We've taken on a run of orders from insect-control programmes, each one built for a single customer, about 20 aircraft a year. They release chilled sterile flies over country with no roads, and they want a fixed-wing, twin-boom drone with a 3 m span that works off short dirt strips. A sortie is two hours and has to cover at least 120 km of track. The flies come from the insectary in card boxes of 130, each box 77 x 43 x 28.5 mm. We need at least 4,000 flies a sortie, let go one box at a time by command, with nothing on the aircraft in the way of a falling box. Rate it for 2 kg of payload, because other insects weigh more. In 30 °C air the boxes must stay at least 10 degrees cooler for the whole flight.

Aim for 15 kg without fuel and payload. It should take 4 g in the air and a 3 g landing on its wheels, and the propeller mustn't be the first thing to hit the ground if the pilot pulls up too hard. It travels in the back of a pick-up, so once it's apart no piece may be longer than 1.7 m. Between flights the crew reloads it standing in the dust, so no tools for that job.

Everyone's chargers and avionics are 7.4 V, so stay with that on board. Losing one battery must not lose the aircraft, and the crew must be able to stop the motor both by a switch on the outside and by radio. How you build it and who makes what is up to you.

The designer's answer:

## What two hours with 2 kg asks for

I size everything at 21 kg take-off: about 17 kg empty, 1.5 kg of fuel and 2 kg of payload. That is 206 N.

- **Wing.** A 3 m span with 380 mm chord inboard, tapering to 260 mm, gives 1.0 m². With a maximum lift coefficient of 1.3 it stalls at √(2 × 206 / (1.225 × 1.0 × 1.3)) = 16 m/s. I cruise at 75 km/h (20.8 m/s), 1.3 times that, which makes 150 km in two hours.
- **Power.** At an assumed lift-to-drag ratio of 8, drag is 26 N. That is 0.54 kW in the air and about 0.9 kW at the shaft.
- **Flies.** 4,000 flies are 31 boxes. Two rows of 19 hold 4,940.

## Fuel, load and joints: the choices

| Choice | Taken | Rejected, and why |
|---|---|---|
| Energy | Petrol: 0.9 kW × 2 h × 0.6 kg/kWh = 1.1 kg, in a 2.1 l tank | Batteries: 1.8 kWh at 0.2 kWh/kg is 9 kg |
| Boxes | Two pods under the wing, 578 mm from the centre | A fuselage bay: the row is 817 mm long and would take the room of tank, gear and avionics |
| Wing split | 465 mm from the centre, just outside the booms | A one-piece half wing (1.39 m) would fit the truck, but would bury the boom socket and its plugs in mid-panel |
| Fuselage skin | Thermoformed halves on plywood frames | Glass-epoxy lay-up: lighter, but slow hand work for each hull |

The propeller is 540 mm across and turns between the booms, 165 mm clear of each. A falling box passes 79 mm outside the boom and about 75 mm outside the fin root. With the full 2 kg in the boxes, the worst moment is with 11 left in each row, which moves the balance about 14 mm aft.

## Carrying 4 g across four joints

One 30 × 1 mm tube of 7075 runs 1,469 mm through the fuselage and both inner panels into the outer ones. At 4 g the bending moment at the fuselage side is about 4 × 103 N × 0.53 m = 218 N m. The tube's section modulus is 639 mm³, so the stress is 341 MPa against a yield near 480.

The wing section is NACA 3414: 1 mm plywood skins on ribs and spars, closed by spruce edges. The inner panel's end rib is also the boom socket, so tail loads go straight into the wing box.

4 g takes at least 2 × 16 = 32 m/s. A tail load of 108 N (627 Pa × 0.215 m² × 0.8) then puts 54 N on each boom, 0.92 m behind its socket. A 25 × 22 mm carbon tube sees 50 N m / 614 mm³ = 81 MPa.

## Keeping the nose heavy and the tail light

A gram in the tailplane needs 1.6 g in the nose. So the tail skins are 0.5 mm plywood and the fins are hollow prints with 0.9 mm walls. The batteries sit in the nose in a steel cradle that serves as ballast. The estimated balance point is 133 mm behind the wing root's leading edge. That puts (255 − 133) / 871 = 14 % of the weight on the nose wheel.

## Landing on dirt

The main gear is a bow of 6 mm 7075 plate. At 3 g each wheel pushes with 309 N, 225 mm outside the mounting screws. The section there, less its two holes, is 51 × 6 mm: 69.5 N m / 306 mm³ = 227 MPa.

The nose leg is a C-shaped leaf with its front 112 mm ahead of the axle. At 87 N it sees 9.7 N m / 96 mm³ = 101 MPa.

If the pilot over-rotates, the skegs under the fins touch at about 12.5° and the propeller only at about 18°. That order would turn if the main gear sank by about 40 mm. At 3 g the bow alone bends by about 34 mm and the tyres squash too, so the skegs must reach lower before release.

## Letting go one box at a time

A toothed belt pulls a pusher behind each row. One step is 43 mm. The last box lifts a sprung flap and drops out aft, and an infrared sensor counts it. Four frozen gel packs lie over each row in an aluminium tray. They absorb 220 g × 334 J/g over two hours, a mean of 10 W. I estimate the leak at 0.25 m² × 3 W/m²K × 10 K = 7.5 W.

## Torque on every axis

Each linkage has equal arms, so servo torque is surface torque. Air loads are at 25 m/s and full deflection. At 32 m/s they are 1.6 times as high, and the elevator takes all of its servo's rated torque, though not its peak.

| Axis | Needs, N m | Has, rated / peak |
|---|---|---|
| Aileron | 0.4 | 0.8 / 2 |
| Elevator | 0.5 | 0.8 / 2 |
| Rudder | 0.06 | 0.35 / 0.9 |
| Steering: 29 N × 0.8 × 16 mm trail | 0.37 | 0.8 / 2 |
| Throttle | 0.4, to be measured | 0.8 / 2 |
| Box feed: 5 N × 6.4 mm | 0.03 | 0.1 / 0.3 |
| Propeller in cruise, 0.9 kW at about 5,700 rpm | 1.5 | 3.5 / 4 |

The engine is a bought 40 cc flat twin with direct drive. It stands on four rubber isolators.

## Materials and processes at 20 a year

No piece justifies a hard tool.

| Pieces | Material | Process | What it asks of the shape |
|---|---|---|---|
| Fuselage halves, hatch | PC-ABS | thermoform, rout | 1.5° draft on keel and crown |
| Frames, ribs, inner spars, pod cases | plywood | laser | flat parts, tenons and slots |
| Wing and tail skins | plywood | laser, hot bend | curvature one way only |
| Main spars, leading and trailing edges | spruce | laser, rout, saw | straight runs |
| Fins, sockets, cowl, servo bays, pod ends | PA12 | powder printing | holes to let powder out |
| Bow, nose leg | 7075-T6 | laser, bend | radius of eight thicknesses or more |
| Battery cradle | steel DC01 | laser, bend | one blank |
| Stem, main axles | 42CrMo4 | turn | round, with flats |
| Steering block, heat sink | 6061-T6 | mill | open slots, straight bores |

Engine, propeller, wheels, booms, servos, gearmotors, tank and avionics are bought.

## Wires, fuel and two ways to stop

Two 10 Ah, 7.4 V packs feed the bus through separate fuses, switch poles and diodes. At 3 A, one alone lasts 3.3 h. A third pack feeds only the ignition. Alone, its loss would stop the engine, so on the power board it meets a fused feed from the bus, each behind its own diode. From there one lead runs through the red side switch and a radio-controlled cut-off in series, so either one stops the engine.

Wing leads part at a 14-way plug under the top cover, and at round plugs in the wing and boom joints. Fuel lines run from the tank to carburettor, filler and vent.

## Building and rigging

The plywood frames slot together and take the servos, engine, radio and tank. Then the two shells are bonded round them. Gear, avionics, batteries, cowl and propeller follow.

In the field the joiner slides through and the inner panels go on, each with one M5 screw. The tail slides in as a unit, each boom held by one M4 screw. Each outer panel takes another M4 and covers the windows to the plugs. A thumb screw frees each pod's rear door, which draws out the cold tray and opens the row.

## Check against the brief

| Target | Verdict |
|---|---|
| 3 m span | Met: 2 × 1,500 mm |
| 2 h, 120 km | To be tested; 150 km if the drag estimate holds |
| Short dirt strips | Not shown: take-off run, and landing run without brakes, have to be worked out; the buyer must name the strips' length |
| 4,000 flies, one box at a time | Met by count: 4,940; single release to be tested |
| Clear path for a falling box | Met in straight flight: 75 mm to the fin root. Over the 1 m from outlet to the skeg's rear end, a sideslip of little more than 4° uses that up: the autopilot must hold boxes back from 3° on, which is still to be set up and tested |
| 2 kg payload | To be tested, with the 4 g case |
| 10 degrees cooler at 30 °C | To be tested; 10 W against 7.5 W |
| 15 kg empty | **Missed**: about 17 kg, to be weighed |
| 4 g | To be tested; the joiner holds, the bonded joints need a load test |
| 3 g landing | To be tested; bow and leg hold, at 227 and 101 MPa against a yield near 480, the printed nose fork and the plywood mounts need a drop test |
| Propeller not first to touch | Met with the gear unflexed: 12.5° against 18°. Not shown at 3 g: the skegs must be deepened, then tested |
| No piece over 1.7 m | Met: the tail unit is 1.51 m |
| Reload without tools | Met for boxes and cold packs by thumb screw, and for fuel by the outside filler. **Missed** for the batteries: their hatch's three screws must become hand-turned ones |
| 7.4 V, one battery lost | Met by charge: 3.3 h on one bus pack if the other is lost. If the ignition pack is lost, the bus takes on its 0.8 A and lasts 20 / 3.8 = 5.3 h; even a lone bus pack would last 10 / 3.8 = 2.6 h. Running the ignition from the bus, with its spark noise, is to be tested |
| Two ways to stop | Met by circuit: side switch and radio cut-off in series |

The extra 2 kg comes from formed shells, plywood skins and metal gear, and part of it is ballast. It stays open until the buyer answers: is 17 kg acceptable? Glass-epoxy shells alone wouldn't bring it down to 15 kg, since the formed ones weigh only about 0.9 m² × 1.5 mm × 1.1 g/cm³ = 1.5 kg. The wheels have no brakes, and no seals against dust: the hubs still need felt rings. An idling propeller could roll the aircraft into the crew, so two chocks, each on a 3 m cord, must travel with it; they aren't in the model yet. The crew set one ahead of each main wheel before every start. Two people then draw them out sideways, both at once, from beyond the wing tips: a hand at the wheels would be just ahead of the turning blades.

One more need is **missed**: the elevator has one servo and no spare, and if it fails, 21 kg come down out of control. Before release the elevator must be split, with a servo for each half. To be worked out are the hinges and horn of each half, a second servo bay in the tailplane, its lead through the starboard boom, and the ballast: about 100 g more aft asks for 160 g in the nose. Flight with one half jammed is to be tested. The model doesn't have this split yet.

design.py (build123d, millimetres) builds the pieces and their assembly, and ends with product, the parts list, where each made piece names the folder of its shop programs. Part 1 of 5:

FILE: design.py
"""Twin-boom pusher UAV of 3 m span, with two underwing pods that drop boxes of sterile flies.

The nose points to -y, port is +x, and y = 0 is the leading edge at the wing's root. Of two copies the first is the port one.
"""
import functools
import math
from bisect import bisect
from collections import Counter, namedtuple
from itertools import pairwise

from build123d import *


ADD, CUT, KEEP = Mode.ADD, Mode.SUBTRACT, Mode.INTERSECT
X, Y, Z, ORIGIN = Vector(1, 0, 0), Vector(0, 1, 0), Vector(0, 0, 1), Vector(0, 0, 0)
SIDES = (1, -1)
BOND, BUTT = 0.1, 0.18  # glue lines: of a lap, and of the seam between two formed halves
PLAY = 0.2  # slip fit of printed and laser-cut pieces
THIN_PLY, RIB_PLY, PLY, FRAME_PLY, THICK_PLY = 1.5, 2, 3, 4, 6
CLEAR = {2.2: 2.5, 2.5: 2.9, 3: 3.4, 4: 4.5, 5: 5.5, 6: 6.6}  # clearance holes
PITCH = {2.5: 0.45, 3: 0.5, 4: 0.7, 5: 0.8, 6: 1, 8: 1, 12: 1.75}
PILOT = 1.7  # for 2.2 thread-forming screws
BLIND_THREAD, BLIND_HOLE = 9, 11  # in the ends of shafts
INSERT = {3: 5, 4: 6, 5: 8}  # lengths of the heat-set inserts
TEE_NUT_D = 6.5

SHELL = 1.5
DRAFT = math.tan(math.radians(1.5))  # of keel and crown toward the centre seam
# y, heights of keel, chine, waist, eave and crown, half widths at chine, waist, sole and deck, fullness of the bilge, tumblehome
HULL = [
    (-776, 328, 328, 328, 328, 328, 0, 0, 0, 0, 0.56, 0.06),
    (-764, 306, 324, 327, 331, 356, 26, 26, 3, 3, 0.56, 0.06),
    (-731, 283, 321, 330, 337, 398, 52, 52, 5, 5, 0.58, 0.06),
    (-680, 265, 318, 335, 346, 439, 78, 77, 8, 6, 0.64, 0.06),
    (-620, 254, 315, 340, 356, 470, 97, 96, 11, 7, 0.72, 0.06),
    (-540, 246, 312, 346, 368, 495, 111, 110, 15, 8, 0.78, 0.06),
    (-440, 243, 310, 352, 380, 508, 118, 117, 22, 8, 0.80, 0.06),
    (-300, 243, 310, 362, 390, 510, 119, 118, 30, 8, 0.80, 0.06),
    (-140, 243, 310, 374, 402, 505, 119, 117, 40, 12, 0.78, 0.06),
    (-70, 243, 310, 390, 424, 502, 119, 114, 45, 28, 0.77, 0.06),
    (-20, 243, 310, 418, 462, 500, 118, 109, 48, 62, 0.76, 0.03),
    (30, 243, 310, 432, 487, 501, 116, 108, 52, 92, 0.74, 0),
    (100, 243, 308, 432, 495, 503, 112, 108, 58, 103, 0.72, 0),
    (200, 243, 305, 430, 487, 495, 108, 108, 68, 103, 0.68, 0),
    (305, 243, 305, 428, 468, 476, 108, 108, 68, 103, 0.68, 0),
    (385, 262, 316, 424, 447, 457, 108, 108, 62, 99, 0.66, 0),
    (470, 282, 328, 405, 418, 445, 107, 107, 56, 78, 0.64, 0),
    (535, 296, 338, 390, 400, 436, 102, 102, 52, 62, 0.62, 0),
    (552, 303, 342, 388, 397, 430, 96, 96, 50, 57, 0.62, 0),
    (560, 311, 345, 387, 395, 422, 88, 88, 48, 54, 0.62, 0)]
NOSE_Y, HULL_END, COWL_END, ROOT_X = HULL[0][0], 385, HULL[-1][0], 108
HULL_STATIONS = (*(NOSE_Y + d for d in (0.5, 2, 5, 10, 18, 30, 45, 68, 96, 126, 156, 195, 236)),
                 -490, -440, -370, -300, -240, -185, -140, -100, -70, -45, -20, 5, 30, 60, 100, 150, 200, 240, 275, 305, 330, 358, 385, 400)
COWL_STATIONS, COWL_WALL = (410, 440, 470, 500, 520, 535, 545, 552, 557), 1.3
COWL_SCREW_Y, COWL_SCREW_Z = 377, (324, 438)
COWL_OUTLET = ((-78, 78), (319, 412), 22)
SEAM = Pos(0, NOSE_Y, 339) * Rot(4, 0, 0)  # the hatch's lower edge
HATCH_GAP, HATCH_CORNER = 0.6, 60
HATCH_BACK = ((690, 0), (768, 170))
HATCH_SLIDE, HOOK_Y = 34, 62
HATCH_TOP_SCREW_Y, HATCH_SIDE_SCREW = -24, (-63, 428)
COVER_HALF, COVER_Y, COVER_THICK, COVER_GAP = 98, (68, 272), 1.2, 0.3
COVER_SCREW_X, COVER_SCREW_Y = 90, (80, 260)
OPENING_HALF, OPENING_Y, OPENING_R = 80, (92, 248), 12  # under the cover
SERVO_OPENING, COVER_TONGUE, TONGUE_SCREW = (42, (271, 325), 11), (52, 343), (44, 334)  # over the throttle servo: half widths and stations
SCOOP_LENGTH, SCOOP_HALF, SCOOP_DEPTH, SCOOP_WALL, SCOOP_Z = 145, 42, 26, 1.8, 380
SCOOP_SLOT, SCOOP_VENT, EDGE_GUARD = ((-70, -28), 22), (-61, -22), (378, 35)  # the slot passes a plug cap
SWITCH_AT, SWITCH_HOLE = (-93, 354), (13.4, 13.4)
MASTER_HOLE = (13.4, 19.4)  # opposite the ignition's switch
FILLER_AT, VENT_AT, FITTING_D, FUEL_BUSH = (200, 407), (250, 425), 8, (12, 19, 1.5)  # the bush's neck, flange and its thickness
VENT_LENGTH, VENT_DROOP, STATIC_AT, STATIC_D, DRAIN_AT = 34, 20, (113, 414), 4, (-74, 190)
PITOT_X, PITOT_Z, PITOT_TIP, PITOT_BUSH = -48, 328, -826, 14
CAMERA, CAMERA_D = Pos(0, -767, 311) * Rot(125, 0, 0), 16
AERIAL_Y, AERIAL_D, AERIAL_LENGTH, AERIAL_STUD = -402, 22, 88, 12
SINK_Y, SINK_SIZE, SINK_Z, SINK_FINS, SINK_FIN, SINK_BASE = -511, 84, (233, 252), 10, 2.1, 7
SINK_PITCH = (SINK_SIZE - SINK_FIN) / (SINK_FINS - 1)

# ---- Frames and equipment
FRONT_Y, MID_Y, WING_FRAME_Y, REAR_Y, GEAR_FRAME_Y, FIREWALL_Y = -616, -336, -4, 219, 295, 370  # aft faces
TRAY_TOP, TRAY_HALF, TENON = 297, 75, (35, 60)
SHELF_TOP, SHELF_HALF = 385, 66
SILL_RAIL, SILL_TENON, SILL_END, DECK_END = 26, (66, 84), 766, 260
BATTERY, IGNITION_PACK, BATTERY_Y, BATTERY_STRAPS = (27, 150, 58), (12, 150, 58), 165, (112, 226)
CRADLE_THICK, CRADLE_END, CRADLE_EAR, CRADLE_SCREWS = 2.5, 30, 20, [(x, 25) for x in (-51, 51)]
STRAP_WIDTH, STRAP_THICK = 16, 1
TANK, TANK_PAD, TANK_STRAPS = (120, 180, 105), 3, (50, 124)
TANK_Y = WING_FRAME_Y + THICK_PLY + PLAY + TANK[1] / 2
TANK_STOP, STOP_SCREWS = (210, 28), [(x, 372) for x in (-98, 98)]
WING_SOCKET, WING_PLUG, WING_REACH = (11, 22, 20), (8, 19, 19), 9  # a 14-way connector's halves, and how far they engage
WING_SOCKET_AT = (62, REAR_Y - FRAME_PLY - WING_SOCKET[0] / 2, 474)
IGNITION, IGNITION_Y = (70, 50, 25), 250
RADIO = (76, 76, TRAY_TOP - PLY - SINK_Z[1])
RADIO_SCREWS = [(x, y) for x in (-27.3, 27.3) for y in (6, 30)]
AUTOPILOT_Y, DAMPER = -262, 10
AUTOPILOT_SCREWS = [(x, y) for x in (-40, 40) for y in (-26, 26)]
BOARD_THICK, SPACER = 1.6, 8
POWER_BOARD, POWER_BOARD_Y = (100, 80), -140
POWER_HOLES = [(x, y) for x in (-45, 45) for y in (-35, 35)]
POWER_PLUGS = {"battery A": (32, -30), "battery B": (-32, -30), "autopilot": (0, -32), "radio": (40, 6), "steering": (-40, -8), "cut-off": (-40, 8),
               "throttle": (0, 32), "port wing": (24, 31), "starboard wing": (-24, 31), "ignition pack": (-40, -22), "ignition": (-28, 10)}
GPS_Y = 440
FUSE, FUSE_X = (12, 30, 22), (40, -40, -62)  # on the aerial's bridge: the two flight packs', then the ignition pack's

# ---- Engine
ENGINE = Pos(0, 440, 373)  # centre of its mounting plate
GROMMETS, GROMMET_D = ((-18, 44), (18, 50)), 8  # in the firewall, for the fuel line and the timing lead
ENGINE_BOLTS = [(x, z) for x in (-33, 33) for z in (-33, 33)]  # four M5 on 66 square
STANDOFF_D, STANDOFF_LENGTH, STANDOFF_THREAD, ISOLATOR = 14, 55, 14, 15
STANDOFF_FLATS = (12, 10)  # across and along
ISOLATOR_D, ISOLATOR_THREAD, PLUG_CAP_HOLE = 20, 5, 26
CYLINDERS = ((1, 54), (-1, 40))  # side, distance from the plate
MUFFLER_X, THROTTLE_Y, THROTTLE_TRAVEL = 56, -26, 75
HUB_Y, PROP_RADIUS, PROP_THICK, PROP_PITCH, PROP_ANGLE, PROP_PCD = 130, 270, 20, 254, 5, 29

# ---- Landing gear
MAIN_Y, MAIN_X, MAIN_WHEEL = 255, 295, (58, 44, 25, 40)  # radius and width of tyre, of hub
NOSE_AXLE_Y, NOSE_WHEEL = -616, (47, 34, 21, 38)
AXLE_D, AXLE_PLAY, AXLE_COLLAR, AXLE_THREAD, AXLE_FLATS = 6, 0.1, 9, 15, 10
BOW_THICK, BOW_RADIUS, BOW_TOP, BOW_FOOT = 6, 48, 250, 28  # 7075-T6 is bent cold at eight thicknesses
BOW_KNEE_X, BOW_ANKLE, BOW_WIDTH = 101, (262, 87), (62, 48)
BOW_EDGES = (BOW_WIDTH[1] / 2 - BOW_WIDTH[0], BOW_WIDTH[1] / 2)  # of its top, from the axle; the trailing edge is straight
BOW_RECESS = (94, (MAIN_Y + BOW_EDGES[0] - 1, MAIN_Y + BOW_EDGES[1] + 1), 3.5)  # in the belly
BOW_BOLTS = [(x, y) for x in (-70, 70) for y in (-12, 12)]  # close to the gear plate's edges, so that the bow flexes between them
GEAR_TENON = (55, 80)  # at the gear plate's corners, where the bow bears on it
STEM_Y, LEG_TOP, LEG_THICK, LEG_RADIUS, LEG_ANGLE, LEG_WIDTH, LEG_TAIL = -632, 252, 6, 53, 132, (26, 16), 18
FORK_ARM, FORK_SOCKET, LEG_WASHER = (19.3, 26), (58, 95), (5.3, 25, 3)
FORK_BOND = 0.2  # glue line round the leg, which takes up the scatter of plate and print
STEM_D, STEM_PLAY, STEM_FLANGE, STEM_SQUARE, STEM_DOWEL, END_FLOAT = 12, 0.05, 26, 6, 9.5, 0.3
STEM_FILLET = 1.2  # at the flange
BUSH, BLOCK, TILLER_THICK = (15, 18, 12, 1.5), (44, 20, 40), 5  # bush: outside, flange, length, flange's thickness
BLOCK_BOLTS = [(x, z) for x in (-15, 15) for z in (10, 30)]

WING = Pos(0, 0, 468) * Rot(-2.5, 0, 0)
WING_FOIL, SKIN = (0.14, 0.03), 1
SKIN_RUN = (0.012, 0.998)  # shares of the chord at which a skin begins and ends
EDGE_RELIEF, EDGE_SEAT, TRAILING_STRIP = 2.5, 7, (2.5, 13.5)  # behind the leading edge's lip, and ahead of the trailing edge
PANEL_X, JOINT_X, TIP_X, HALF_SPAN = ROOT_X + 0.3, 465, 1462, 1500
CHORD, TIP_CHORD, TIP_SWEEP, TIP_RISE = 380, 260, 75, 12
TIP_ROWS = [(0, 0, 0, 1, 0), (13, 2, 1, 0.97, -0.5), (25, 8, 3, 0.85, -2), (33, 18, 8, 0.62, -4), (HALF_SPAN - TIP_X, 40, 20, 0.18, -7)]  # out, nose back, tail in, depth, droop
JOINER_AT, JOINER_D, JOINER_WALL, JOINER_HALF = (120, 11.5), 30, 1, 734.6  # it floats between the two sleeve ribs
SLEEVE_WALL = 1
SLEEVE_D = JOINER_D + PLAY + 2 * SLEEVE_WALL
REAR_JOINER_AT, REAR_JOINER_D, REAR_JOINER_WALL, REAR_JOINER_HALF = (290, 7), 12, 1, 230
DOWEL_AT, DOWEL_D, DOWEL_LENGTH, DOWEL_OUT = (35, 5), 8, 40, 14
DUCT_AT, DUCT_D, ROOT_DUCT_D = (200, 10), 22, 26  # the wing's plug passes the fuselage's side
ROOT_BOLT_AT, AILERON_SOCKET_AT = (160, 10), (178, 10)
LEAD_SOCKET, LEAD_PLUG, LEAD_REACH = (13.8, 12), (10, 20), 8  # diameters and lengths of a round connector's halves, and how far they engage
LOCK_X, LOCK_Y, LOCK_TONGUE, LOCK_SEAT, LOCK_HOLE = 480, 152, (14, (-1, 9)), -7, 5.5  # the M4 screw's hole takes up the scatter of the bonded panels
SPAR_THICK, SPAR_PLACE, SPAR_BRIDGE, SPAR_TENON, INNER_SPARS, SADDLE, SADDLE_WEB = 6, 0.21, 6, 24, (80, 250), 24, 3.5
INNER_RIBS, END_RIB, OUTER_RIBS = (165, 220, 290, 360), 735, (900, 1080, 1260, 1446)
PLUG_X, PLUG_Y, PLUG_Z, PLUG_WINDOW, PLUG_PANEL = 415, 168, -11, (17, 56), 5
PLUG_SCREWS, PLUG_REAR, PLUG_CUTOUT, PLUG_POST = 47, (10.7, 41.3), (11.4, 42.5), 5.8  # D-sub 25, IEC 60807 shell size 3

# ---- Booms and tail, in the wing's frame
BOOM_X, BOOM_Z, BOOM_D, BOOM_BORE, BOOM_Y = 448, 7, 25, 22, (255, 1310)
SOCKET_X, SOCKET_Y, SOCKET_D = 432, 228, 29
SOCKET_WEB, SOCKET_FLANGES, SOCKET_BOX, SOCKET_WINDOW, SPAR_HOUSING = 2, (1.5, 5), (78, 225), (167, 222), 2
BOOM_PLUG, BOOM_PLUG_BORE, BOOM_GROOVE, BOOM_SEAT = 25, 14, (17.5, 4.2), -10.7  # length of head and of spigot; the lock screw's groove and seat
TAIL_Y, TAIL_CHORD, TAIL_HALF, TAIL_FOIL, TAIL_SKIN = 1235, 250, 430, (0.11, 0), 0.5
TAIL = WING * Pos(0, TAIL_Y, BOOM_Z)
TAIL_RIBS, TAIL_END, TAIL_DUCT, TAIL_PEG, TAIL_SCREWS = (-311, -201, -91, 89, 199, 309), 9, 100, 40, (130, 166)
TAIL_SPAR, TAIL_SPAR_THICK, TAIL_TENON = 29, 4, 6
TAIL_SCREW_HOLE, TAIL_SCREW_WELL = 5, 8.6  # for an M4's shank and head: they take up the two prints' scatter from the peg
FIN_LEAN, FIN_FOIL, FIN_WALL, FIN_JOINT = 13.5, (0.1, 0), 0.9, 60
FIN_COLLAR, FIN_COLLAR_HEIGHT = 1.2, 10  # thickens the wall round the tongue
FIN_IN_WING = Pos(BOOM_X, 0, BOOM_Z) * Rot(0, FIN_LEAN, 0)
FIN = WING * FIN_IN_WING
# height along the fin, leading edge, trailing edge, depth, shift outboard
FIN_ROWS = [(0, 1252, 1562, 1, 0), (271, 1530, 1716, 1, 0), (286, 1548, 1725, 0.85, 0), (297, 1572, 1731, 0.55, 0), (303, 1610, 1735, 0.15, 0)]
FIN_TIP_ROOM = [(286, 1549, 1724, 0.83, 0), (297, 1574, 1729, 0.48, 0)]
SKEG_ROWS = [FIN_ROWS[0], (-28, 1328, 1580, 0.9, 9), (-55, 1404, 1596, 0.8, 18), (-88, 1505, 1606, 0.7, 29), (-102, 1578, 1609, 0.6, 34)]
FIN_SOCKET_Y, RUDDER_HINGE_Y, RUDDER_SWEEP, RUDDER_HORN_S = 1231, 1514, 30, 82

# ---- Control surfaces. In each one's frame X is the hinge line and Y points aft
HINGE_GAP, NOSE_GAP, BEVEL, HORN_THICK = 1.5, 0.6, math.tan(math.radians(30)), 3
HINGE, SMALL_HINGE = (4.5, 24), (3, 15)  # diameter and length of a pinned hinge's shanks
HINGE_BLOCK, SURFACE_STRIP = (12, 20, 14), (5, 13)  # width, depth and height of a block; a surface's trailing strip, ahead of its edge
Surface = namedtuple("Surface", "length chord half skin droop skew horn hinges ribs")
AILERON = Surface(720, 70, 10.7, TAIL_SKIN, 4.6, 3, -250, (-320, -120, 100, 320), (-356, -180, 0, 180, 354))
ELEVATOR = Surface(2 * TAIL_HALF - 4, 65, 7.4, TAIL_SKIN, 0, 0, 20, (-380, -140, 140, 380), (-428, -260, -90, 130, 280, 426))
AILERON_X, AILERON_LIFT, RUDDER_HINGES = 1100, 5.6, (12, -100, -200)

# ---- Servos and pushrods
Servo = namedtuple("Servo", "length width height shaft lug holes spline screw ahead slot")  # ahead: its cover, before the first hole; slot: the far side of the arm's slot
STANDARD = Servo(40, 20, 38, 10, 7, [(x, y) for x in (-14, 34) for y in (-5, 5)], 5.9, 3, 13, 7)  # 40 x 20 case, holes on 48 x 10, 25-tooth spline
MICRO = Servo(23, 12, 27, 6, 4.75, [(-8.5, 0), (19.5, 0)], 4.9, 2.5, 22, 15.5)  # 23 x 12 case, holes 28 apart, 5 mm spline
LUG_DEPTH, LUG_THICK, ARM_TOP, BALL_HEIGHT, BALL_CENTRE = 10, 2.5, 6, 7, 4.5
LONG_ARM, SHORT_ARM, LONG_LINK, SHORT_LINK, LINK_END = 35, 20, 120, 60, 10
AILERON_SEAT, ELEVATOR_SEAT, RUDDER_SEAT = -14, -11.3, -7.2  # the covers' seats below the servos' shafts
BLISTER_X = 8.5  # from the rudder servo's case to the middle of its arm and ball link
TILLER_TOP = TRAY_TOP + LUG_DEPTH + ARM_TOP
BLOCK_Z = TILLER_TOP - TILLER_THICK - END_FLOAT - BUSH[3] - BLOCK[2]
STEM_STEPS = (BLOCK_Z - BUSH[3] - LEG_TOP, TILLER_TOP - TILLER_THICK - LEG_TOP, TILLER_TOP - 0.3 - LEG_TOP)  # tops of flange, journal and square

# ---- Pods. The frame starts at the front lower edge of the plywood case
POD_X, POD_Y, POD_Z = 578, -300, 350
POD_LENGTH, POD_HALF, POD_SIDE, POD_CROWN, POD_BELLY, POD_NOSE = 900, 50, 54, 12, 9, 118
POD_INSIDE = POD_HALF - 2 * THIN_PLY
POD_TABS = [(y, y + 60) for y in range(60, POD_LENGTH, 180)]
WAVE_START, WAVE_PITCH, WAVE_COUNT, WAVE_TOP, WAVE_HOOK, WAVE_RISE, WAVE_SLOT = 50, 44, 20, 44, 5, 18, 2.6
GLAND_AT, GLAND_D, GLAND_BODY = (528, 13), 8, (18, 11, 6)
LEAD_GROOVE, GLAND_POCKET = 4, ((GLAND_AT[0] - 34, GLAND_AT[0] + 7), 19, 6.3)  # blind, on the liner's wall side
PYLON_HALF, PYLON_Y, PYLON_TOP, PYLON_BOLTS, PYLON_BOLT_Z = 15, (400, 636), 96, (418, 598), 81
PYLON_TABS, PYLON_PIN, MOUNT_REACH, HARD_BOSS = ((412, 472), (564, 624)), (0, 84), 34, 20
# The feed is a belt-driven pusher behind a row of boxes
BOX, BOX_CARD, BOX_FOLD, BOX_COUNT = (77, 43, 28.5), 0.5, 1, 19
LINER, RAIL_Z, RAIL_WIDTH, CHANNEL_Y, RAIL_END = 8, 31, 14, 30, 882
LINER_MID = (THIN_PLY + RAIL_Z) / 2
BELT_X, BELT_Z, BELT_WIDTH, BELT_THICK, PULLEY_D, PULLEY_Y, BELT_LENGTH = -16.5, 41.5, 6, 1.4, 12.2, 15, 1762  # GT2, 20 teeth
FEED_RATIO = 20 * 2 / 360  # mm of belt for a degree of the pulley
IDLER_Y = PULLEY_Y + (BELT_LENGTH - 360 * FEED_RATIO) / 2
PUSHER_TAB, PUSHER_PLAY, OVERTRAVEL, MOTOR_X = 14, 0.3, 5, -8
FEED_TRAVEL = BOX_COUNT * BOX[1] + OVERTRAVEL
BELT_CLAMP = Pos(BELT_X - 5, PUSHER_TAB / 2, BELT_Z - PULLEY_D / 2 + 3.5)  # seat of its screw on the pusher
END_PLATE, END_SPIGOT, FLAP_THICK, FLAP_HINGE_Z, FLAP_TRAVEL = 5, 4, 1.5, 35, 90
POD_BACK, OUTLET_SILL, OUTLET_LEAD, FLAP_WIDTH, FLAP_GRIP = POD_LENGTH + END_PLATE, 1, 2, 90, 5
DOOR_SCREW_Z, FLAP_SCREWS = 57, [(x, 8) for x in (-9, 9)]
YOKE_WIDTH, YOKE_Z, TAKE_UP = 24, (RAIL_Z + PLY + 1, POD_SIDE - THIN_PLY - PLAY), 3
YOKE_Y = (CHANNEL_Y + PUSHER_TAB + FEED_TRAVEL, POD_LENGTH - END_SPIGOT - TAKE_UP)
TENSION_SEAT = Pos(BELT_X, POD_LENGTH + 2, BELT_Z) * Rot(-90, 0, 0)
FLOOR_SCREWS, SIDE_SCREW, SCREW_WELL = [(x, 15) for x in (-33, 33)], (POD_LENGTH - 6, 34), 6  # hold the two frames
COLD_PACK, COLD_PACKS, PROBE_AT = (35, 200, 8), 4, (-36, POD_LENGTH / 2, RAIL_Z + PLY)
COLD_TRAY, COLD_END, COLD_SHEET, COLD_PLAY, DOOR_PLUG = (36.2, 822, 9), (30, 4), 0.4, 0.3, 14  # the end: its width, and how far the sides stop short
COLD_AT = Pos(17, POD_BACK - BOND - COLD_TRAY[1], 37)  # under the tray's front end
HANGER_Y, HANGER_LENGTH, HANGER_WALL = (100, 300, 500, 700), 6, 2.5
PUSHER_LENGTH = POD_BACK - BOND - CHANNEL_Y - BOX_COUNT * BOX[1]  # the last box lies against the flap
POD_BOARD, POD_BOARD_AT = (66, 48), (0, -28, 12)
POD_HOLES = [(x, y) for x in (-29, 29) for y in (-20, 20)]
POD_PLUGS = {"lead": (0, 4), "motor": (0, 18), "home": (-18, 18), "counter": (18, 18), "probe": (28, 8)}
NOSE_SCREWS = [(x, y) for x in (-18, 18) for y in (-8, -22)]


# ======== Placing and features ========

def at(point, z=Z, x=None):
    """A place from its origin and the directions of its own Z and X."""
    return Plane(Vector(point), x_dir=x, z_dir=z).location


def spot(place, x=0, y=0, z=0):
    return (place * Pos(x, y, z)).position


def way(place, v):
    return spot(place, *v) - place.position


def across(v, side=-1):
    return Vector(side * v.X, v.Y, v.Z)


def twin(place, axis="Y", thick=0):
    """The starboard place of a piece that is its own mirror image along one of its axes."""
    return at(across(spot(place, z=thick)), across(way(place, -Z if axis == "Z" else Z)), across(way(place, -X if axis == "X" else X)))


def both(places, axis="Y", thick=0):
    places = [places] if isinstance(places, Location) else list(places)
    return places + [twin(p, axis, thick) for p in places]


def span(centre, size):
    return centre - size / 2, centre + size / 2


def grown(limits, by):
    return min(limits) - by, max(limits) + by


def handed(limits):
    return limits, tuple(-v for v in limits)


def window(xs, ys, r=0, mode=CUT):
    """A rectangle in the open sketch."""
    with Locations((sum(xs) / 2, sum(ys) / 2)):
        size = abs(xs[1] - xs[0]), abs(ys[1] - ys[0])
        RectangleRounded(*size, r, mode=mode) if r else Rectangle(*size, mode=mode)


def circles(centres, d, mode=CUT):
    with Locations(*centres):
        Circle(d / 2, mode=mode)


def outline(points):
    face = Face(Wire.make_polygon(points))
    return face if face.normal_at().Z > 0 else Face(Wire.make_polygon(points[::-1]))


def prism(shape, zs, mode=ADD, on=Location()):
    """Extrudes a flat shape between two heights of a place."""
    extrude(on * Pos(0, 0, min(zs)) * shape, abs(zs[1] - zs[0]), dir=way(on, Z), mode=mode)


def block(xs, ys, zs, mode=ADD, r=0, on=Location()):
    with BuildSketch() as plan:
        window(xs, ys, r, ADD)
    prism(plan.sketch, zs, mode, on)


def bosses(starts, along, d, length, mode=ADD):
    with Locations(*[at(p, along) for p in starts]):
        Cylinder(d / 2, length, align=(Align.CENTER, Align.CENTER, Align.MIN), mode=mode)


def holes(starts, along, d, depth):
    bosses(starts, along, d, depth, CUT)


def insert_holes(starts, along, d):
    holes(starts, along, d + 1, INSERT[d] + 2)


def blind_thread(start, along, d):
    holes([start], along, d, BLIND_THREAD)
    holes([start], along, d - PITCH[d], BLIND_HOLE)


def turned(profile, mode=ADD, on=Location()):
    """Revolves (radius, height) points about the Z axis of a place."""
    revolve(on * FRONT * outline(profile), Axis(on.position, way(on, Z)), mode=mode)


def spanner_flats(size, zs):
    for xs in handed((size / 2, size)):
        block(xs, (-size, size), zs, CUT)


def channel(width, height, thick):
    """The section of a sheet that is bent up at both sides, at a radius of one thickness."""
    with BuildSketch() as section:
        window(span(0, width), (0, 2 * height), 2 * thick, ADD)
        window(span(0, width - 2 * thick), (thick, 3 * height), thick)
        window(span(0, 2 * width), (height, 3 * height))
    return section.sketch


def mirrored(part):
    with BuildPart() as other:
        add(part)
        mirror(about=Plane.YZ, mode=Mode.REPLACE)
    return other.part


FRONT, SIDE = Plane.XZ.location, Plane.YZ.location  # flat pieces that stand across, or along, the aircraft


# ======== The fuselage's surface ========

HULL_KNOTS = [math.sqrt(row[0] - NOSE_Y) for row in HULL]
HULL_RATES = [[(v - u) / (q - p) for u, v in zip(a, b)] for a, b, p, q in zip(HULL, HULL[1:], HULL_KNOTS, HULL_KNOTS[1:])]
HULL_SLOPES = [HULL_RATES[0], *([2 * p * q / (p + q) if p * q > 0 else 0 for p, q in zip(a, b)] for a, b in zip(HULL_RATES, HULL_RATES[1:])), HULL_RATES[-1]]


def hull_row(y):
    """The row at y, on fair curves that run by the root of the distance from the tip, which rounds the nose."""
    s = math.sqrt(max(y - NOSE_Y, 0))
    k = min(bisect(HULL_KNOTS, s), len(HULL) - 1) - 1
    h = HULL_KNOTS[k + 1] - HULL_KNOTS[k]
    t = (s - HULL_KNOTS[k]) / h
    return [(1 + 2 * t) * (1 - t) ** 2 * a + t * (1 - t) ** 2 * h * p + t * t * (3 - 2 * t) * b + t * t * (t - 1) * h * q
            for a, b, p, q in zip(HULL[k], HULL[k + 1], HULL_SLOPES[k], HULL_SLOPES[k + 1])][1:]


def hull_nets(y, wall=0.0):
    """Bezier nets (x, z) of the port half of the section, from keel to crown, a wall's thickness inside the surface."""
    row = hull_row(y)
    slope = [(b - a) / 0.01 for a, b in zip(row, hull_row(y + 0.01))]
    keel, crown, beam, hip = (row[i] + sign * wall * math.hypot(1, slope[i]) for i, sign in ((0, 1), (4, -1), (5, -1), (6, -1)))
    _, chine, waist, eave, _, _, _, sole, deck, full, lean = row
    shoulder, third = hip - lean * (eave - waist), (waist - chine) / 3
    low, high = (lambda x: (x, keel + DRAFT * x)), (lambda x: (x, crown - DRAFT * x))
    rise = 0.56 * (high(shoulder)[1] - eave)
    return [[low(0), low(sole)],
            [low(sole), low(sole + full * (beam - sole)), (beam, chine - full * (chine - low(beam)[1])), (beam, chine)],
            [(beam, chine), (beam, chine + third), (hip + lean * third, waist - third), (hip, waist)],
            [(hip, waist), (shoulder, eave)],
            [(shoulder, eave), (shoulder - lean * rise, eave + rise), high(deck + 0.56 * (shoulder - deck)), high(deck)],
            [high(deck), high(0)]]


def ring(nets):
    """The closed flat section from the nets of its port half."""
    return Wire([Edge.make_bezier(*net) for net in (*nets, *([(-x, z) for x, z in net[::-1]] for net in nets[::-1]))])


def hull_loft(stations, wall):
    return Solid.make_loft([Pos(0, y, 0) * FRONT * ring(hull_nets(y, wall)) for y in stations])


@functools.cache
def hull(wall=0.0):
    """The fuselage's body or, with a wall, the room inside it."""
    return hull_loft([y + wall * (y < NOSE_Y + 40 or y > HULL_END) for y in HULL_STATIONS], wall)


@functools.cache
def hull_shell():
    return hull() - hull(SHELL)


def on_hull(start, along):
    """Where a line from outside meets the fuselage, and the normal there."""
    return min(hull().find_intersection_points(Axis(start, along)), key=lambda hit: (hit[0] - Vector(start)).length)


def hull_place(start, along, x=Z):
    point, normal = on_hull(start, along)
    return at(point, normal, x - normal * normal.dot(x))


def drain_place():
    return hull_place((*DRAIN_AT, 0), Z, Y)


def hull_half_width(y, z, wall):
    def point(net, t):
        return net[0] if len(net) == 1 else point([(a[0] + t * (b[0] - a[0]), a[1] + t * (b[1] - a[1])) for a, b in zip(net, net[1:])], t)
    line = [point(net, k / 40) for net in hull_nets(y, wall) for k in range(40)]
    return next(a[0] + (b[0] - a[0]) * (z - a[1]) / (b[1] - a[1]) for a, b in zip(line, line[1:]) if a[1] <= z < b[1])


def frame_face(y, thick):
    """The outline of a frame whose aft face is at y, a glue line inside the shell."""
    fore, aft = hull_nets(y - thick, SHELL + BOND), hull_nets(y, SHELL + BOND)
    waist = aft[3][0][1]
    return Face(ring([[(min(p[0], q[0]), min(p[1], q[1], key=lambda z: abs(z - waist))) for p, q in zip(a, b)] for a, b in zip(fore, aft)]))


def seam_face(zs, ys, inset=0):
    """The plan of the inside of the nose between two heights over the hatch's seam."""
    stations = [ys[0] + (ys[1] - ys[0]) * (k / 48) ** 1.5 for k in range(49)]
    port = [(min(hull_half_width(*tuple(spot(SEAM, 0, y, z))[1:], SHELL + BOND) for z in zs) - inset, y) for y in stations]
    starboard = [(-x, y) for x, y in port[::-1]]
    return Face(Wire([Edge.make_spline(port), Edge.make_line(port[-1], starboard[0]), Edge.make_spline(starboard), Edge.make_line(starboard[-1], port[0])]))


def hatch_profile(gap):
    """The hatch's side view, in the seam's frame."""
    (y0, _), (y1, z1) = HATCH_BACK
    with BuildSketch() as view:
        Polygon((-30, gap), (y0 - gap / 2, gap), (y1 - gap, z1), (y1 - gap, z1 + 50), (-30, z1 + 50), align=None)
        fillet(view.vertices().sort_by_distance((y0, 0))[0], HATCH_CORNER - gap)
    return view.sketch


@functools.cache
def hatch_screws():
    """Places of the hatch's screws on the surface: top, port, starboard."""
    top = at((0, HATCH_TOP_SCREW_Y, hull_row(HATCH_TOP_SCREW_Y)[4]), Z, Y)
    point, normal = on_hull((200, *HATCH_SIDE_SCREW), -X)
    return [top, *both(at(point, normal, Y - normal * normal.Y))]


# ======== Aerofoils ========

def ordinate(foil, u, side):
    """Height of a four-digit NACA section at u of its chord."""
    thick, camber = foil
    half = 5 * thick * (0.2969 * math.sqrt(u) - 0.126 * u - 0.3516 * u ** 2 + 0.2843 * u ** 3 - 0.1036 * u ** 4)
    return camber * (u * (0.8 - u) / 0.16 if u < 0.4 else (1 - u) * (0.2 + u) / 0.36) + side * half


def foil_point(foil, chord, side, u, off=0.0, depth=1.0):
    """The point that lies off outside the bare aerofoil at u of its chord."""
    curve = lambda s: Vector(chord * s * s, chord * depth * ordinate(foil, s * s, side))
    tangent = (curve(math.sqrt(u)) - curve(math.sqrt(u) - 1e-6)).normalized() if u else Y * side
    return curve(math.sqrt(u)) + Vector(-tangent.Y, tangent.X) * side * off


def foil_edge(foil, chord, side, off=0.0, upto=1.0, depth=1.0, start=0.0):
    """One side of a section from the nose aft."""
    a, b = math.sqrt(start), math.sqrt(upto)
    return Edge.make_spline([foil_point(foil, chord, side, (a + (b - a) * k / 20) ** 2, off, depth) for k in range(21)], parameters=list(range(21)))


def foil_wire(foil, chord, off=0.0, upto=1.0, depth=1.0):
    upper, lower = (foil_edge(foil, chord, side, off, upto, depth) for side in SIDES)
    return Wire([lower, Edge.make_line(lower @ 1, upper @ 1), upper])


def foil_face(foil, chord, off=-BOND, upto=0.96):
    face = Face(foil_wire(foil, chord, off, upto))
    return face if face.normal_at().Z > 0 else -face


def skin_wire(foil, chord, side, thick):
    outer, inner = (foil_edge(foil, chord, side, off, SKIN_RUN[1], start=SKIN_RUN[0]) for off in (thick, 0))
    return Wire([outer, Edge.make_line(outer @ 1, inner @ 1), inner, Edge.make_line(inner @ 0, outer @ 0)])


def planform(x):
    """Leading edge, rise and chord of the wing at x."""
    t = max(x - JOINT_X, 0) / (TIP_X - JOINT_X)
    return TIP_SWEEP * t, TIP_RISE * t, CHORD + (TIP_CHORD - CHORD) * t


def wing_station(x):
    return Pos(x, *planform(x)[:2]) * SIDE


Panel = namedtuple("Panel", "foil skin ends")  # an end: x, leading edge, rise, chord
INNER = Panel(WING_FOIL, SKIN, [(x, *planform(x)) for x in (PANEL_X, JOINT_X)])
OUTER = Panel(WING_FOIL, SKIN, [(x, *planform(x)) for x in (JOINT_X + 0.8, TIP_X - BOND)])
TAILPLANE = Panel(TAIL_FOIL, TAIL_SKIN, [(x, 0, 0, TAIL_CHORD) for x in span(0, 2 * (TAIL_HALF - BOND))])


def panel_loft(panel, section):
    return Solid.make_loft([Pos(x, nose, rise) * SIDE * section(chord) for x, nose, rise, chord in panel.ends], ruled=True)


def panel_skin(panel, side):
    return panel_loft(panel, lambda chord: skin_wire(panel.foil, chord, side, panel.skin))


def lip_line(panel):
    """The frame of a leading edge, with X along the lip that the skins butt against, and its length."""
    a, b = (Vector(x, nose + SKIN_RUN[0] * chord - 0.8 * panel.skin, rise) for x, nose, rise, chord in panel.ends)
    return at(a, (b - a).cross(Z).cross(b - a), b - a), (b - a).length


def rib_front(panel, x):
    """Where a rib at x meets the back of the leading edge."""
    lip, _ = lip_line(panel)
    back, along = spot(lip, 0, EDGE_SEAT), way(lip, X)
    return back.Y + (x - back.X) * along.Y / along.X


def wing_inside(x, ys, side):
    """How far up or down a piece between two ys may reach at x."""
    nose, rise, chord = planform(x)
    return rise + side * (min(side * chord * ordinate(WING_FOIL, (y - nose) / chord, side) for y in ys) - BOND)


def tail_inside(ys):
    return min(TAIL_CHORD * ordinate(TAIL_FOIL, y / TAIL_CHORD, 1) for y in ys) - BOND


@functools.cache
def outer_panel(off):
    return Solid.make_loft([wing_station(x) * foil_wire(WING_FOIL, planform(x)[2], off, 0.96) for x in (JOINT_X, TIP_X)], ruled=True)


@functools.cache
def tailplane(off):
    return Solid.extrude(Pos(-TAIL_HALF, 0, 0) * SIDE * foil_face(TAIL_FOIL, TAIL_CHORD, off), X * 2 * TAIL_HALF)


def spar_front(x):
    nose, _, chord = planform(x)
    return nose + SPAR_PLACE * chord


def aileron_hinge(x):
    nose, rise, chord = planform(x)
    return Vector(x, nose + chord - AILERON.chord, rise + AILERON_LIFT)


def fin_row(s):
    return tuple(a + (b - a) * s / FIN_ROWS[1][0] for a, b in zip(*FIN_ROWS[:2]))


def fin_loft(rows, off, upto=1.0):
    """Part of a fin. Inside it the nose stands back, since the sweep would thin the wall."""
    back = 0 if off > 0 else 2 - off
    return Solid.make_loft([at((out, nose + back, s), Z, Y) * foil_wire(FIN_FOIL, tail - nose - back, off, upto, depth)
                            for s, nose, tail, depth, out in rows], ruled=len(rows) == 2)


# ======== Hinge lines and linkages ========

OUTER_IN_WING = Pos(JOINT_X, 0, 0) * Rot(0, -math.degrees(math.atan2(TIP_RISE, TIP_X - JOINT_X)), 0)  # the outer panel's chord plane
AILERON_IN_WING = at(aileron_hinge(AILERON_X), way(OUTER_IN_WING, Z), aileron_hinge(TIP_X) - aileron_hinge(JOINT_X))
SPAR_IN_WING = Pos(JOINT_X, spar_front(JOINT_X), 0) * Rot(0, 0, math.degrees(math.atan2(spar_front(TIP_X) - spar_front(JOINT_X), TIP_X - JOINT_X)))
ELEVATOR_Y = TAIL_CHORD - ELEVATOR.chord
RUDDER_IN_FIN = Pos(0, RUDDER_HINGE_Y + RUDDER_HORN_S * math.tan(math.radians(RUDDER_SWEEP)), RUDDER_HORN_S) * Rot(-RUDDER_SWEEP, 0, 0) * Rot(0, 90, 0)
AILERON_AXIS, ELEVATOR_AXIS, RUDDER_AXIS = WING * AILERON_IN_WING, TAIL * Pos(0, ELEVATOR_Y, 0), FIN * RUDDER_IN_FIN
# A servo's bay: the origin on the case at the shaft, X along the shaft, Y aft
AILERON_BAY = AILERON_IN_WING * Pos(AILERON.horn - ARM_TOP, -LONG_LINK, 0)
ELEVATOR_BAY = Pos(ELEVATOR.horn - ARM_TOP, ELEVATOR_Y - LONG_LINK, 0)
RUDDER_BAY = RUDDER_IN_FIN * Pos(-ARM_TOP, -SHORT_LINK, 0)

# Each link is a parallelogram. Its frame stands on the driven axis (X) at the horn's face; the servo lies toward -Y and the arms point to -Z
Link = namedtuple("Link", "name frame side servo arm length lean turn travel")
LINKS = [
    Link("steering", at((0, STEM_Y, TILLER_TOP), X, Z), 1, STANDARD, SHORT_ARM, SHORT_LINK, 0, 90, (-30, 30)),
    Link("throttle", at((0, ENGINE.position.Y + THROTTLE_Y, SHELF_TOP + LUG_DEPTH + ARM_TOP), -X, Z), 1, STANDARD, SHORT_ARM, LONG_LINK, -THROTTLE_TRAVEL / 2, 90, (0, THROTTLE_TRAVEL)),
    Link("elevator", ELEVATOR_AXIS * Pos(ELEVATOR.horn, 0, 0), 1, STANDARD, LONG_ARM, LONG_LINK, 0, 0, (-25, 25)),
    Link("port aileron", AILERON_AXIS * Pos(AILERON.horn, 0, 0), 1, STANDARD, LONG_ARM, LONG_LINK, 0, 0, (-20, 20)),
    Link("starboard aileron", AILERON_AXIS * Pos(AILERON.horn, 0, 0), -1, STANDARD, LONG_ARM, LONG_LINK, 0, 0, (-20, 20)),
    Link("port rudder", RUDDER_AXIS, 1, MICRO, SHORT_ARM, SHORT_LINK, 0, 0, (-25, 25)),
    Link("starboard rudder", RUDDER_AXIS, -1, MICRO, SHORT_ARM, SHORT_LINK, 0, 0, (-25, 25))]


def link_places(link):
    """The places of the parts of one linkage, by their role."""
    shaft = link.frame * Pos(-ARM_TOP, -link.length, 0)
    case, arm = shaft * Rot(link.turn, 0, 0) * at(ORIGIN, X, Y), shaft * Rot(link.lean, 0, 0) * at(ORIGIN, X, -Z)
    pin = spot(Rot(link.lean, 0, 0), z=-link.arm)
    balls = [link.frame * at(pin - Y * link.length, X, Y), link.frame * at(pin, X, -Y)]
    places = {"case": [case], "arm": [arm], "arm screw": [arm * Pos(0, 0, ARM_TOP)], "balls": balls,
              "screws": [case * Pos(x, y, LUG_THICK - LUG_DEPTH) for x, y in link.servo.holes],
              "ball screws": [ball * Pos(0, 0, BALL_HEIGHT) for ball in balls],
              "rod": [balls[0] * at((LINK_END, 0, BALL_CENTRE), -X, Z)], "pivot": [link.frame * at(ORIGIN, X, Y)]}
    return {role: [p if link.side > 0 else twin(p) for p in found] for role, found in places.items()}


def linked(role, **kind):
    return [p for link in LINKS if all(getattr(link, k) == v for k, v in kind.items()) for p in link_places(link)[role]]


def cover_plan(servo):
    """Extent of a servo's cover in its bay, and its four screws."""
    xs, ys = (-servo.height - 8, 18), (servo.holes[0][0] - servo.ahead, servo.holes[-1][0] + 13)
    return xs, ys, [(x, y) for x in grown(xs, -5) for y in grown(ys, -5)]


def wing_point(y, z):
    """A point of the root section in the fuselage's side view."""
    return tuple(spot(WING, 0, y, z))[1:]


PODS = [Pos(side * POD_X, POD_Y, POD_Z) for side in SIDES]
MOUNTS = [Pos(0, PYLON_BOLTS[0], PYLON_TOP), Pos(0, PYLON_BOLTS[1], PYLON_TOP) * Rot(0, 0, 180)]
HARD_POINTS = [WING.inverse() * PODS[0] * mount * Pos(0, MOUNT_REACH, 0) for mount in MOUNTS]
FORK = Pos(0, NOSE_AXLE_Y, NOSE_WHEEL[0]) * Rot(LEG_ANGLE - 90, 0, 0)  # Z runs up the leg
FLAP_AXIS = Pos(0, POD_BACK + FLAP_THICK + 2, FLAP_HINGE_Z)
PROPELLER = ENGINE * Pos(0, HUB_Y, 0) * Rot(0, -PROP_ANGLE, 0) * at(ORIGIN, Y, X)


# ======== Fuselage ========

@functools.cache
def side_shell():
    with BuildPart() as shell:
        add(hull_shell())
        block((BUTT / 2, 200), (NOSE_Y - 10, HULL_END - BOND), (200, 600), KEEP)
        prism(hatch_profile(0), (-150, 150), CUT, SEAM * SIDE)
        with BuildSketch(Plane.YZ):
            with Locations((HULL_END, SCOOP_Z)):
                Ellipse(SCOOP_LENGTH, SCOOP_HALF)
            circles([wing_point(*JOINER_AT)], SLEEVE_D + PLAY, ADD)
            circles([wing_point(*REAR_JOINER_AT)], REAR_JOINER_D + PLAY, ADD)
            circles([wing_point(*DUCT_AT)], ROOT_DUCT_D, ADD)
            circles([wing_point(*ROOT_BOLT_AT)], CLEAR[5], ADD)
            circles([(COWL_SCREW_Y, z) for z in COWL_SCREW_Z], CLEAR[3], ADD)
        extrude(amount=150, both=True, mode=CUT)
        block(span(0, 2 * OPENING_HALF), OPENING_Y, (470, 520), CUT, OPENING_R)
        block(span(0, 2 * SERVO_OPENING[0]), SERVO_OPENING[1], (450, 520), CUT, SERVO_OPENING[2])
        block(span(0, 2 * BOW_RECESS[0]), BOW_RECESS[1], (230, 270), CUT, BOW_RECESS[2])
        block(span(0, SINK_SIZE + 2), span(SINK_Y, SINK_SIZE + 2), (230, 270), CUT, 4)
        holes([spot(seat, z=5) for seat in COVER_SEATS], -Z, CLEAR[4], 10)
        holes([(0, STEM_Y, 240)], Z, STEM_FLANGE + 2, 30)
        holes([(0, AERIAL_Y, 230)], Z, AERIAL_STUD + 0.4, 30)
        holes([spot(CAMERA, z=10)], way(CAMERA, -Z), CAMERA_D + PLAY, 20)
        holes([spot(hatch_screws()[1], z=2)], way(hatch_screws()[1], -Z), CLEAR[4], 6)
        holes([spot(hatch_screws()[0], z=2)], -Z, CLEAR[4], 6)
    return shell.part


def make_port_shell():
    with BuildPart() as shell:
        add(side_shell())
        block(*map(span, SWITCH_AT, MASTER_HOLE), (0, 150), CUT, 3.2, SIDE)
    return shell.part


def make_starboard_shell():
    with BuildPart() as shell:
        add(mirrored(side_shell()))
        with BuildSketch(Plane.YZ):
            window(*map(span, SWITCH_AT, SWITCH_HOLE), 3.2, ADD)
            circles([FILLER_AT, VENT_AT], FUEL_BUSH[0] + PLAY, ADD)
            circles([STATIC_AT], STATIC_D + PLAY, ADD)
        extrude(amount=-150, mode=CUT)
        holes([(PITOT_X, NOSE_Y, PITOT_Z)], Y, PITOT_BUSH + PLAY, 70)
        holes([spot(drain_place(), z=2)], way(drain_place(), -Z), GROMMET_D, 6)
    return shell.part


def make_fuel_bush():
    """Lines a fuel fitting's hole with nylon, so that petrol meets no cut edge of the shell, and takes the nut's load"""
    neck, flange, thick = FUEL_BUSH
    bore, inside = (FITTING_D + PLAY) / 2, -SHELL - PLAY
    with BuildPart() as bush:
        turned([(bore, 0), (neck / 2, 0), (neck / 2, inside), (flange / 2, inside), (flange / 2, inside - thick), (bore, inside - thick)])
    return bush.part


def make_hatch():
    with BuildPart() as hatch:
        add(SEAM.inverse() * hull_shell())
        prism(hatch_profile(HATCH_GAP), (-150, 150), KEEP, SIDE)
    return hatch.part


def make_hatch_frame():
    """A horseshoe that stiffens the hatch's edge and lies on the sill"""
    heights, end = (HATCH_GAP, HATCH_GAP + PLY), HATCH_BACK[0][0] - 45
    with BuildPart() as frame:
        with BuildSketch():
            add(seam_face(heights, (10, end)))
            add(seam_face(heights, (HOOK_Y + 22, end + 10), 12), mode=CUT)
            window(span(0, 16 + PLAY), (HOOK_Y - 4, HOOK_Y + 30))
        extrude(amount=PLY)
    return frame.part


def make_hatch_hook():
    """Catches under the sill as the hatch slides aft"""
    under = -PLY - BOND
    with BuildPart() as hook:
        prism(outline([(-4, PLY), (-4, under - 3), (13, under - 3), (13, under - 1.5), (9, under), (4, under), (4, PLY)]), (-8, 8), on=SIDE)
        block((-14, 14), (-10, 10), (PLY, PLY + 2), r=3)
    return hook.part


def hatch_tab(place):
    """Bonded inside the hatch, it reaches under the fuselage's lip and takes a screw"""
    with BuildPart() as tab:
        block((-36, 8), (-9, 9), (-11, 3), r=3)
        add(place.inverse() * hull(SHELL + BOND), mode=KEEP)
        holes([ORIGIN], -Z, 5, 12)
    return tab.part


def make_top_tab():
    return hatch_tab(hatch_screws()[0])


def make_port_tab():
    return hatch_tab(hatch_screws()[1])


def make_starboard_tab():
    return mirrored(make_port_tab())


def deck_height(x, y):
    return hull_row(y)[4] - DRAFT * abs(x)


COVER_SEATS = [Pos(side * x, y, deck_height(x, y)) for x, y in (*((COVER_SCREW_X, y) for y in COVER_SCREW_Y), TONGUE_SCREW) for side in SIDES]
COVER_BOSS, COVER_INSERT = 2.5, -SHELL - 0.7  # over the deck


def make_top_cover():
    seats = [spot(seat, z=COVER_BOSS) for seat in COVER_SEATS]
    with BuildPart() as cover:
        block(span(0, 2 * COVER_HALF), COVER_Y, (450, 520), r=8)
        block(span(0, 2 * COVER_TONGUE[0]), (COVER_Y[0], COVER_TONGUE[1]), (450, 520), r=8)
        add(Pos(0, 0, COVER_GAP + COVER_THICK) * hull(), mode=KEEP)
        bosses(seats, -Z, 8, 4)
        add(Pos(0, 0, COVER_GAP) * hull(), mode=CUT)
        holes(seats, -Z, CLEAR[3], 5)
    return cover.part


def cover_beam(x, y):
    """Ties the shells together under the cover's edge and holds its inserts"""
    top = deck_height(x, y)
    with BuildPart() as beam:
        block(span(0, 2 * x + 16), span(y, 14), (top - 10, top + 10))
        add(hull(SHELL + BOND), mode=KEEP)
        block(span(0, 2 * x - 16), span(y, 20), (top - 11, top - 6.5), CUT)
        holes([(side * x, y, top) for side in SIDES], -Z, 4, 12)
    return beam.part


def make_front_cover_beam():
    return cover_beam(COVER_SCREW_X, COVER_SCREW_Y[0])


def make_rear_cover_beam():
    return cover_beam(COVER_SCREW_X, COVER_SCREW_Y[1])


def make_tongue_beam():
    return cover_beam(*TONGUE_SCREW)

def make_nose_block():
    """Holds the camera and the pitot's bush"""
    with BuildPart() as nose:
        block((-13, 13), (NOSE_Y, NOSE_Y + 32), (295, 333))
        block((PITOT_X, 0), (NOSE_Y + 26, NOSE_Y + 32), (318, 333))
        block((PITOT_X - 14, PITOT_X + 18), (NOSE_Y + 26, NOSE_Y + 66), (318, 338))
        add(hull(SHELL + BOND), mode=KEEP)
        holes([spot(CAMERA, z=10)], way(CAMERA, -Z), CAMERA_D + PLAY, 60)
        holes([(PITOT_X, NOSE_Y, PITOT_Z)], Y, PITOT_BUSH + PLAY, 70)
    return nose.part


def make_scoop():
    """A sunk ramp that leads cooling air into the cowl. X = 0 is the shell's inside and Y = 0 its aft edge."""
    def ramp(grow):
        with BuildPart() as wedge:
            with BuildSketch(Plane.YZ):
                Ellipse(SCOOP_LENGTH + grow, SCOOP_HALF + grow)
            extrude(amount=-SCOOP_DEPTH - 5)
            prism(outline([(1, -SCOOP_LENGTH - 2), (-grow, -SCOOP_LENGTH - 2), (-SCOOP_DEPTH - grow, 1), (1, 1)]), (-60, 60), KEEP)
        return wedge.part
    with BuildPart() as scoop:
        with BuildSketch(Plane.YZ):
            Ellipse(SCOOP_LENGTH + 6, SCOOP_HALF + 6)
        extrude(amount=-SCOOP_WALL)
        add(ramp(SCOOP_WALL))
        add(ramp(0), mode=CUT)
        block((-40, 5), (0, 200), (-60, 60), CUT)
        block(SCOOP_SLOT[0], span(0, SCOOP_SLOT[1]), (-40, 5), CUT, 8, SIDE)  # for the ignition lead
        holes([(0, *SCOOP_VENT)], -X, 5, SCOOP_DEPTH)
    return scoop.part


def make_cowl():
    inside = ROOT_X - SHELL - BOND
    with BuildPart() as cowl:
        add(hull_loft((HULL_END, *COWL_STATIONS, COWL_END), 0))
        add(hull_loft((HULL_END - 1, *COWL_STATIONS[:-1], 556, COWL_END - COWL_WALL), COWL_WALL), mode=CUT)
        block(*COWL_OUTLET[:2], (-COWL_END - 1, -COWL_END + 2), CUT, COWL_OUTLET[2], FRONT)
        for side, y in CYLINDERS:
            holes([spot(ENGINE, side * 90, y)], X * side, PLUG_CAP_HOLE, 30)
            for z in COWL_SCREW_Z:  # tongues under the shell's edge
                block((side * inside, side * (inside - 7)), (FIREWALL_Y + 1, HULL_END + 14), span(z, 11))
                block((side * (inside + 0.7), side * (inside - 1)), (HULL_END + PLAY, HULL_END + 14), span(z, 9))
                holes([(side * inside, COWL_SCREW_Y, z)], -X * side, 4, 7)
    return cowl.part


# ---- Plywood frames. Each is drawn flat, at its true widths and heights

def mortises(top, thick, frame=FRAME_PLY, tenon=TENON):
    for xs in handed(tenon):
        window(grown(xs, BOND), (top - thick, top - thick + max(thick, 0.7 * frame) + PLAY))


def tenons(ys, tenon=TENON):
    for xs in handed(tenon):
        window(xs, ys, mode=ADD)


def under_sill(y):
    return SEAM.position.Z + (y - NOSE_Y) * way(SEAM, Y).Z / way(SEAM, Y).Y + HATCH_GAP - PLY - 0.02


def make_front_bulkhead():
    top = under_sill(FRONT_Y - THICK_PLY)
    with BuildPart() as frame:
        with BuildSketch():
            add(frame_face(FRONT_Y, THICK_PLY))
            window((-150, 150), (top, 600))
            tenons((top - 1, top + PLY - 0.5), SILL_TENON)
            mortises(TRAY_TOP, PLY, THICK_PLY)
            circles([(x, BLOCK_Z + z) for x, z in BLOCK_BOLTS], CLEAR[4])
            window((-58, 58), (TILLER_TOP - 7, TILLER_TOP + 22), 6)
            window(span(0, STEM_FLANGE - 4), (200, BLOCK_Z), 2)
        extrude(amount=THICK_PLY)
    return frame.part


def make_mid_frame():
    top = under_sill(MID_Y - FRAME_PLY)
    with BuildPart() as frame:
        with BuildSketch():
            add(frame_face(MID_Y, FRAME_PLY))
            window((-150, 150), (top, 600))
            tenons((top - 1, top + PLY - 0.5), [x + 20 for x in SILL_TENON])
            window(span(0, 2 * TRAY_HALF + PLAY), (TRAY_TOP - PLY, 600))
            window((-70, 70), (260, 282), 10)
        extrude(amount=FRAME_PLY)
    return frame.part


def make_wing_bulkhead():
    with BuildPart() as frame:
        with BuildSketch():
            add(frame_face(WING_FRAME_Y, FRAME_PLY))
            window(span(0, 2 * TRAY_HALF + PLAY), (TRAY_TOP - PLY, 340))
            window((-92, 92), (TRAY_TOP + 4, 476), 30)
            circles(STOP_SCREWS, CLEAR[2.2])
            window((-70, 70), (260, 282), 10)
        extrude(amount=FRAME_PLY)
    return frame.part


def make_tank_stop():
    """Lies behind the wing bulkhead's rim, and keeps the tank from sliding forward."""
    with BuildPart() as stop:
        with BuildSketch():
            window(span(0, TANK_STOP[0]), span(STOP_SCREWS[0][1], TANK_STOP[1]), 6, ADD)
            circles(STOP_SCREWS, PILOT)
        extrude(amount=THICK_PLY)
    return stop.part


def make_rear_bulkhead():
    with BuildPart() as frame:
        with BuildSketch():
            add(frame_face(REAR_Y, FRAME_PLY))
            for top in (TRAY_TOP, SHELF_TOP):
                mortises(top, PLY)
            mortises(BOW_TOP + THICK_PLY, THICK_PLY, tenon=GEAR_TENON)
            window((-150, 150), (200, BOW_TOP))
            window((-80, 80), (310, 370), 15)
            window((-86, 86), (SHELF_TOP + 8, 470), 15)
            for xs in handed((ROOT_X - SHELL - BOND - PLY, 120)):
                window(xs, (436, 520))
        extrude(amount=FRAME_PLY)
    return frame.part


def make_gear_frame():
    with BuildPart() as frame:
        with BuildSketch():
            add(frame_face(GEAR_FRAME_Y, FRAME_PLY))
            window((-150, 150), (328, 600))
            window((-80, 80), (290, 400), 25)
            mortises(BOW_TOP + THICK_PLY, THICK_PLY, tenon=GEAR_TENON)
        extrude(amount=FRAME_PLY)
    return frame.part


def make_firewall():
    shaft = ENGINE.position.Z
    with BuildPart() as frame:
        with BuildSketch():
            add(frame_face(FIREWALL_Y, THICK_PLY))
            for xs in handed((ROOT_X - SHELL - SCOOP_DEPTH, 120)):
                window(xs, span(SCOOP_Z, 2 * SCOOP_HALF + 13))
            mortises(SHELF_TOP, PLY, THICK_PLY)
            circles([(x, shaft + z) for x, z in ENGINE_BOLTS], TEE_NUT_D)
            window((10, 24), (shaft + 27, shaft + 39), 3)  # throttle rod
            circles([(x, shaft + z) for x, z in GROMMETS], GROMMET_D)
        extrude(amount=THICK_PLY)
    return frame.part


def make_gear_plate():
    with BuildPart() as plate:
        with BuildSketch():
            window(span(0, 2 * GEAR_TENON[1]), (REAR_Y, GEAR_FRAME_Y - FRAME_PLY), mode=ADD)
            tenons((REAR_Y - FRAME_PLY, GEAR_FRAME_Y), GEAR_TENON)
            circles([(x, MAIN_Y + y) for x, y in BOW_BOLTS], TEE_NUT_D)
        extrude(amount=THICK_PLY)
    return plate.part


def servo_cutout(link):
    case = link_places(link)["case"][0]
    a, b = spot(case, -STANDARD.shaft - 0.3, -STANDARD.width / 2 - 0.3), spot(case, STANDARD.length - STANDARD.shaft + 0.3, STANDARD.width / 2 + 0.3)
    window((a.X, b.X), (a.Y, b.Y))
    circles([tuple(spot(case, x, y))[:2] for x, y in STANDARD.holes], PILOT)


def make_servo_rail():
    """Bonded under a servo's lugs for its screws."""
    with BuildPart() as rail:
        block(span(0, 7), span(0, 30), (0, THICK_PLY))
        holes([(0, y, 0) for _, y in STANDARD.holes[:2]], Z, PILOT, THICK_PLY)
    return rail.part


def strap_slots(width, stations):
    for y in stations:
        for xs in handed((width / 2, width / 2 + 3)):
            window(xs, span(y, STRAP_WIDTH + 2))


def make_tray():
    with BuildPart() as tray:
        with BuildSketch():
            window(span(0, 2 * TRAY_HALF), (FRONT_Y, REAR_Y - FRAME_PLY), mode=ADD)
            tenons((FRONT_Y - THICK_PLY, REAR_Y))
            window((-24, 24), (FRONT_Y - 10, FRONT_Y + 14), 4)
            servo_cutout(LINKS[0])
            circles([(x, SINK_Y + y) for x, y in RADIO_SCREWS] + [(x, AUTOPILOT_Y + y) for x, y in AUTOPILOT_SCREWS]
                    + [(x, POWER_BOARD_Y + y) for x, y in POWER_HOLES], CLEAR[3])
            for ys in ((-462, -355), (-85, -25), (68, 112)):
                window((-50, 50), ys, 12)
            strap_slots(TANK[0], TANK_STRAPS)
        extrude(amount=PLY)
    return tray.part


def make_shelf():
    with BuildPart() as shelf:
        with BuildSketch():
            window(span(0, 2 * SHELF_HALF), (REAR_Y, FIREWALL_Y - THICK_PLY), mode=ADD)
            tenons((REAR_Y - FRAME_PLY, FIREWALL_Y))
            servo_cutout(LINKS[1])
            strap_slots(IGNITION[0], [IGNITION_Y])
            window((-45, 45), (324, 350), 8)
        extrude(amount=PLY)
    return shelf.part
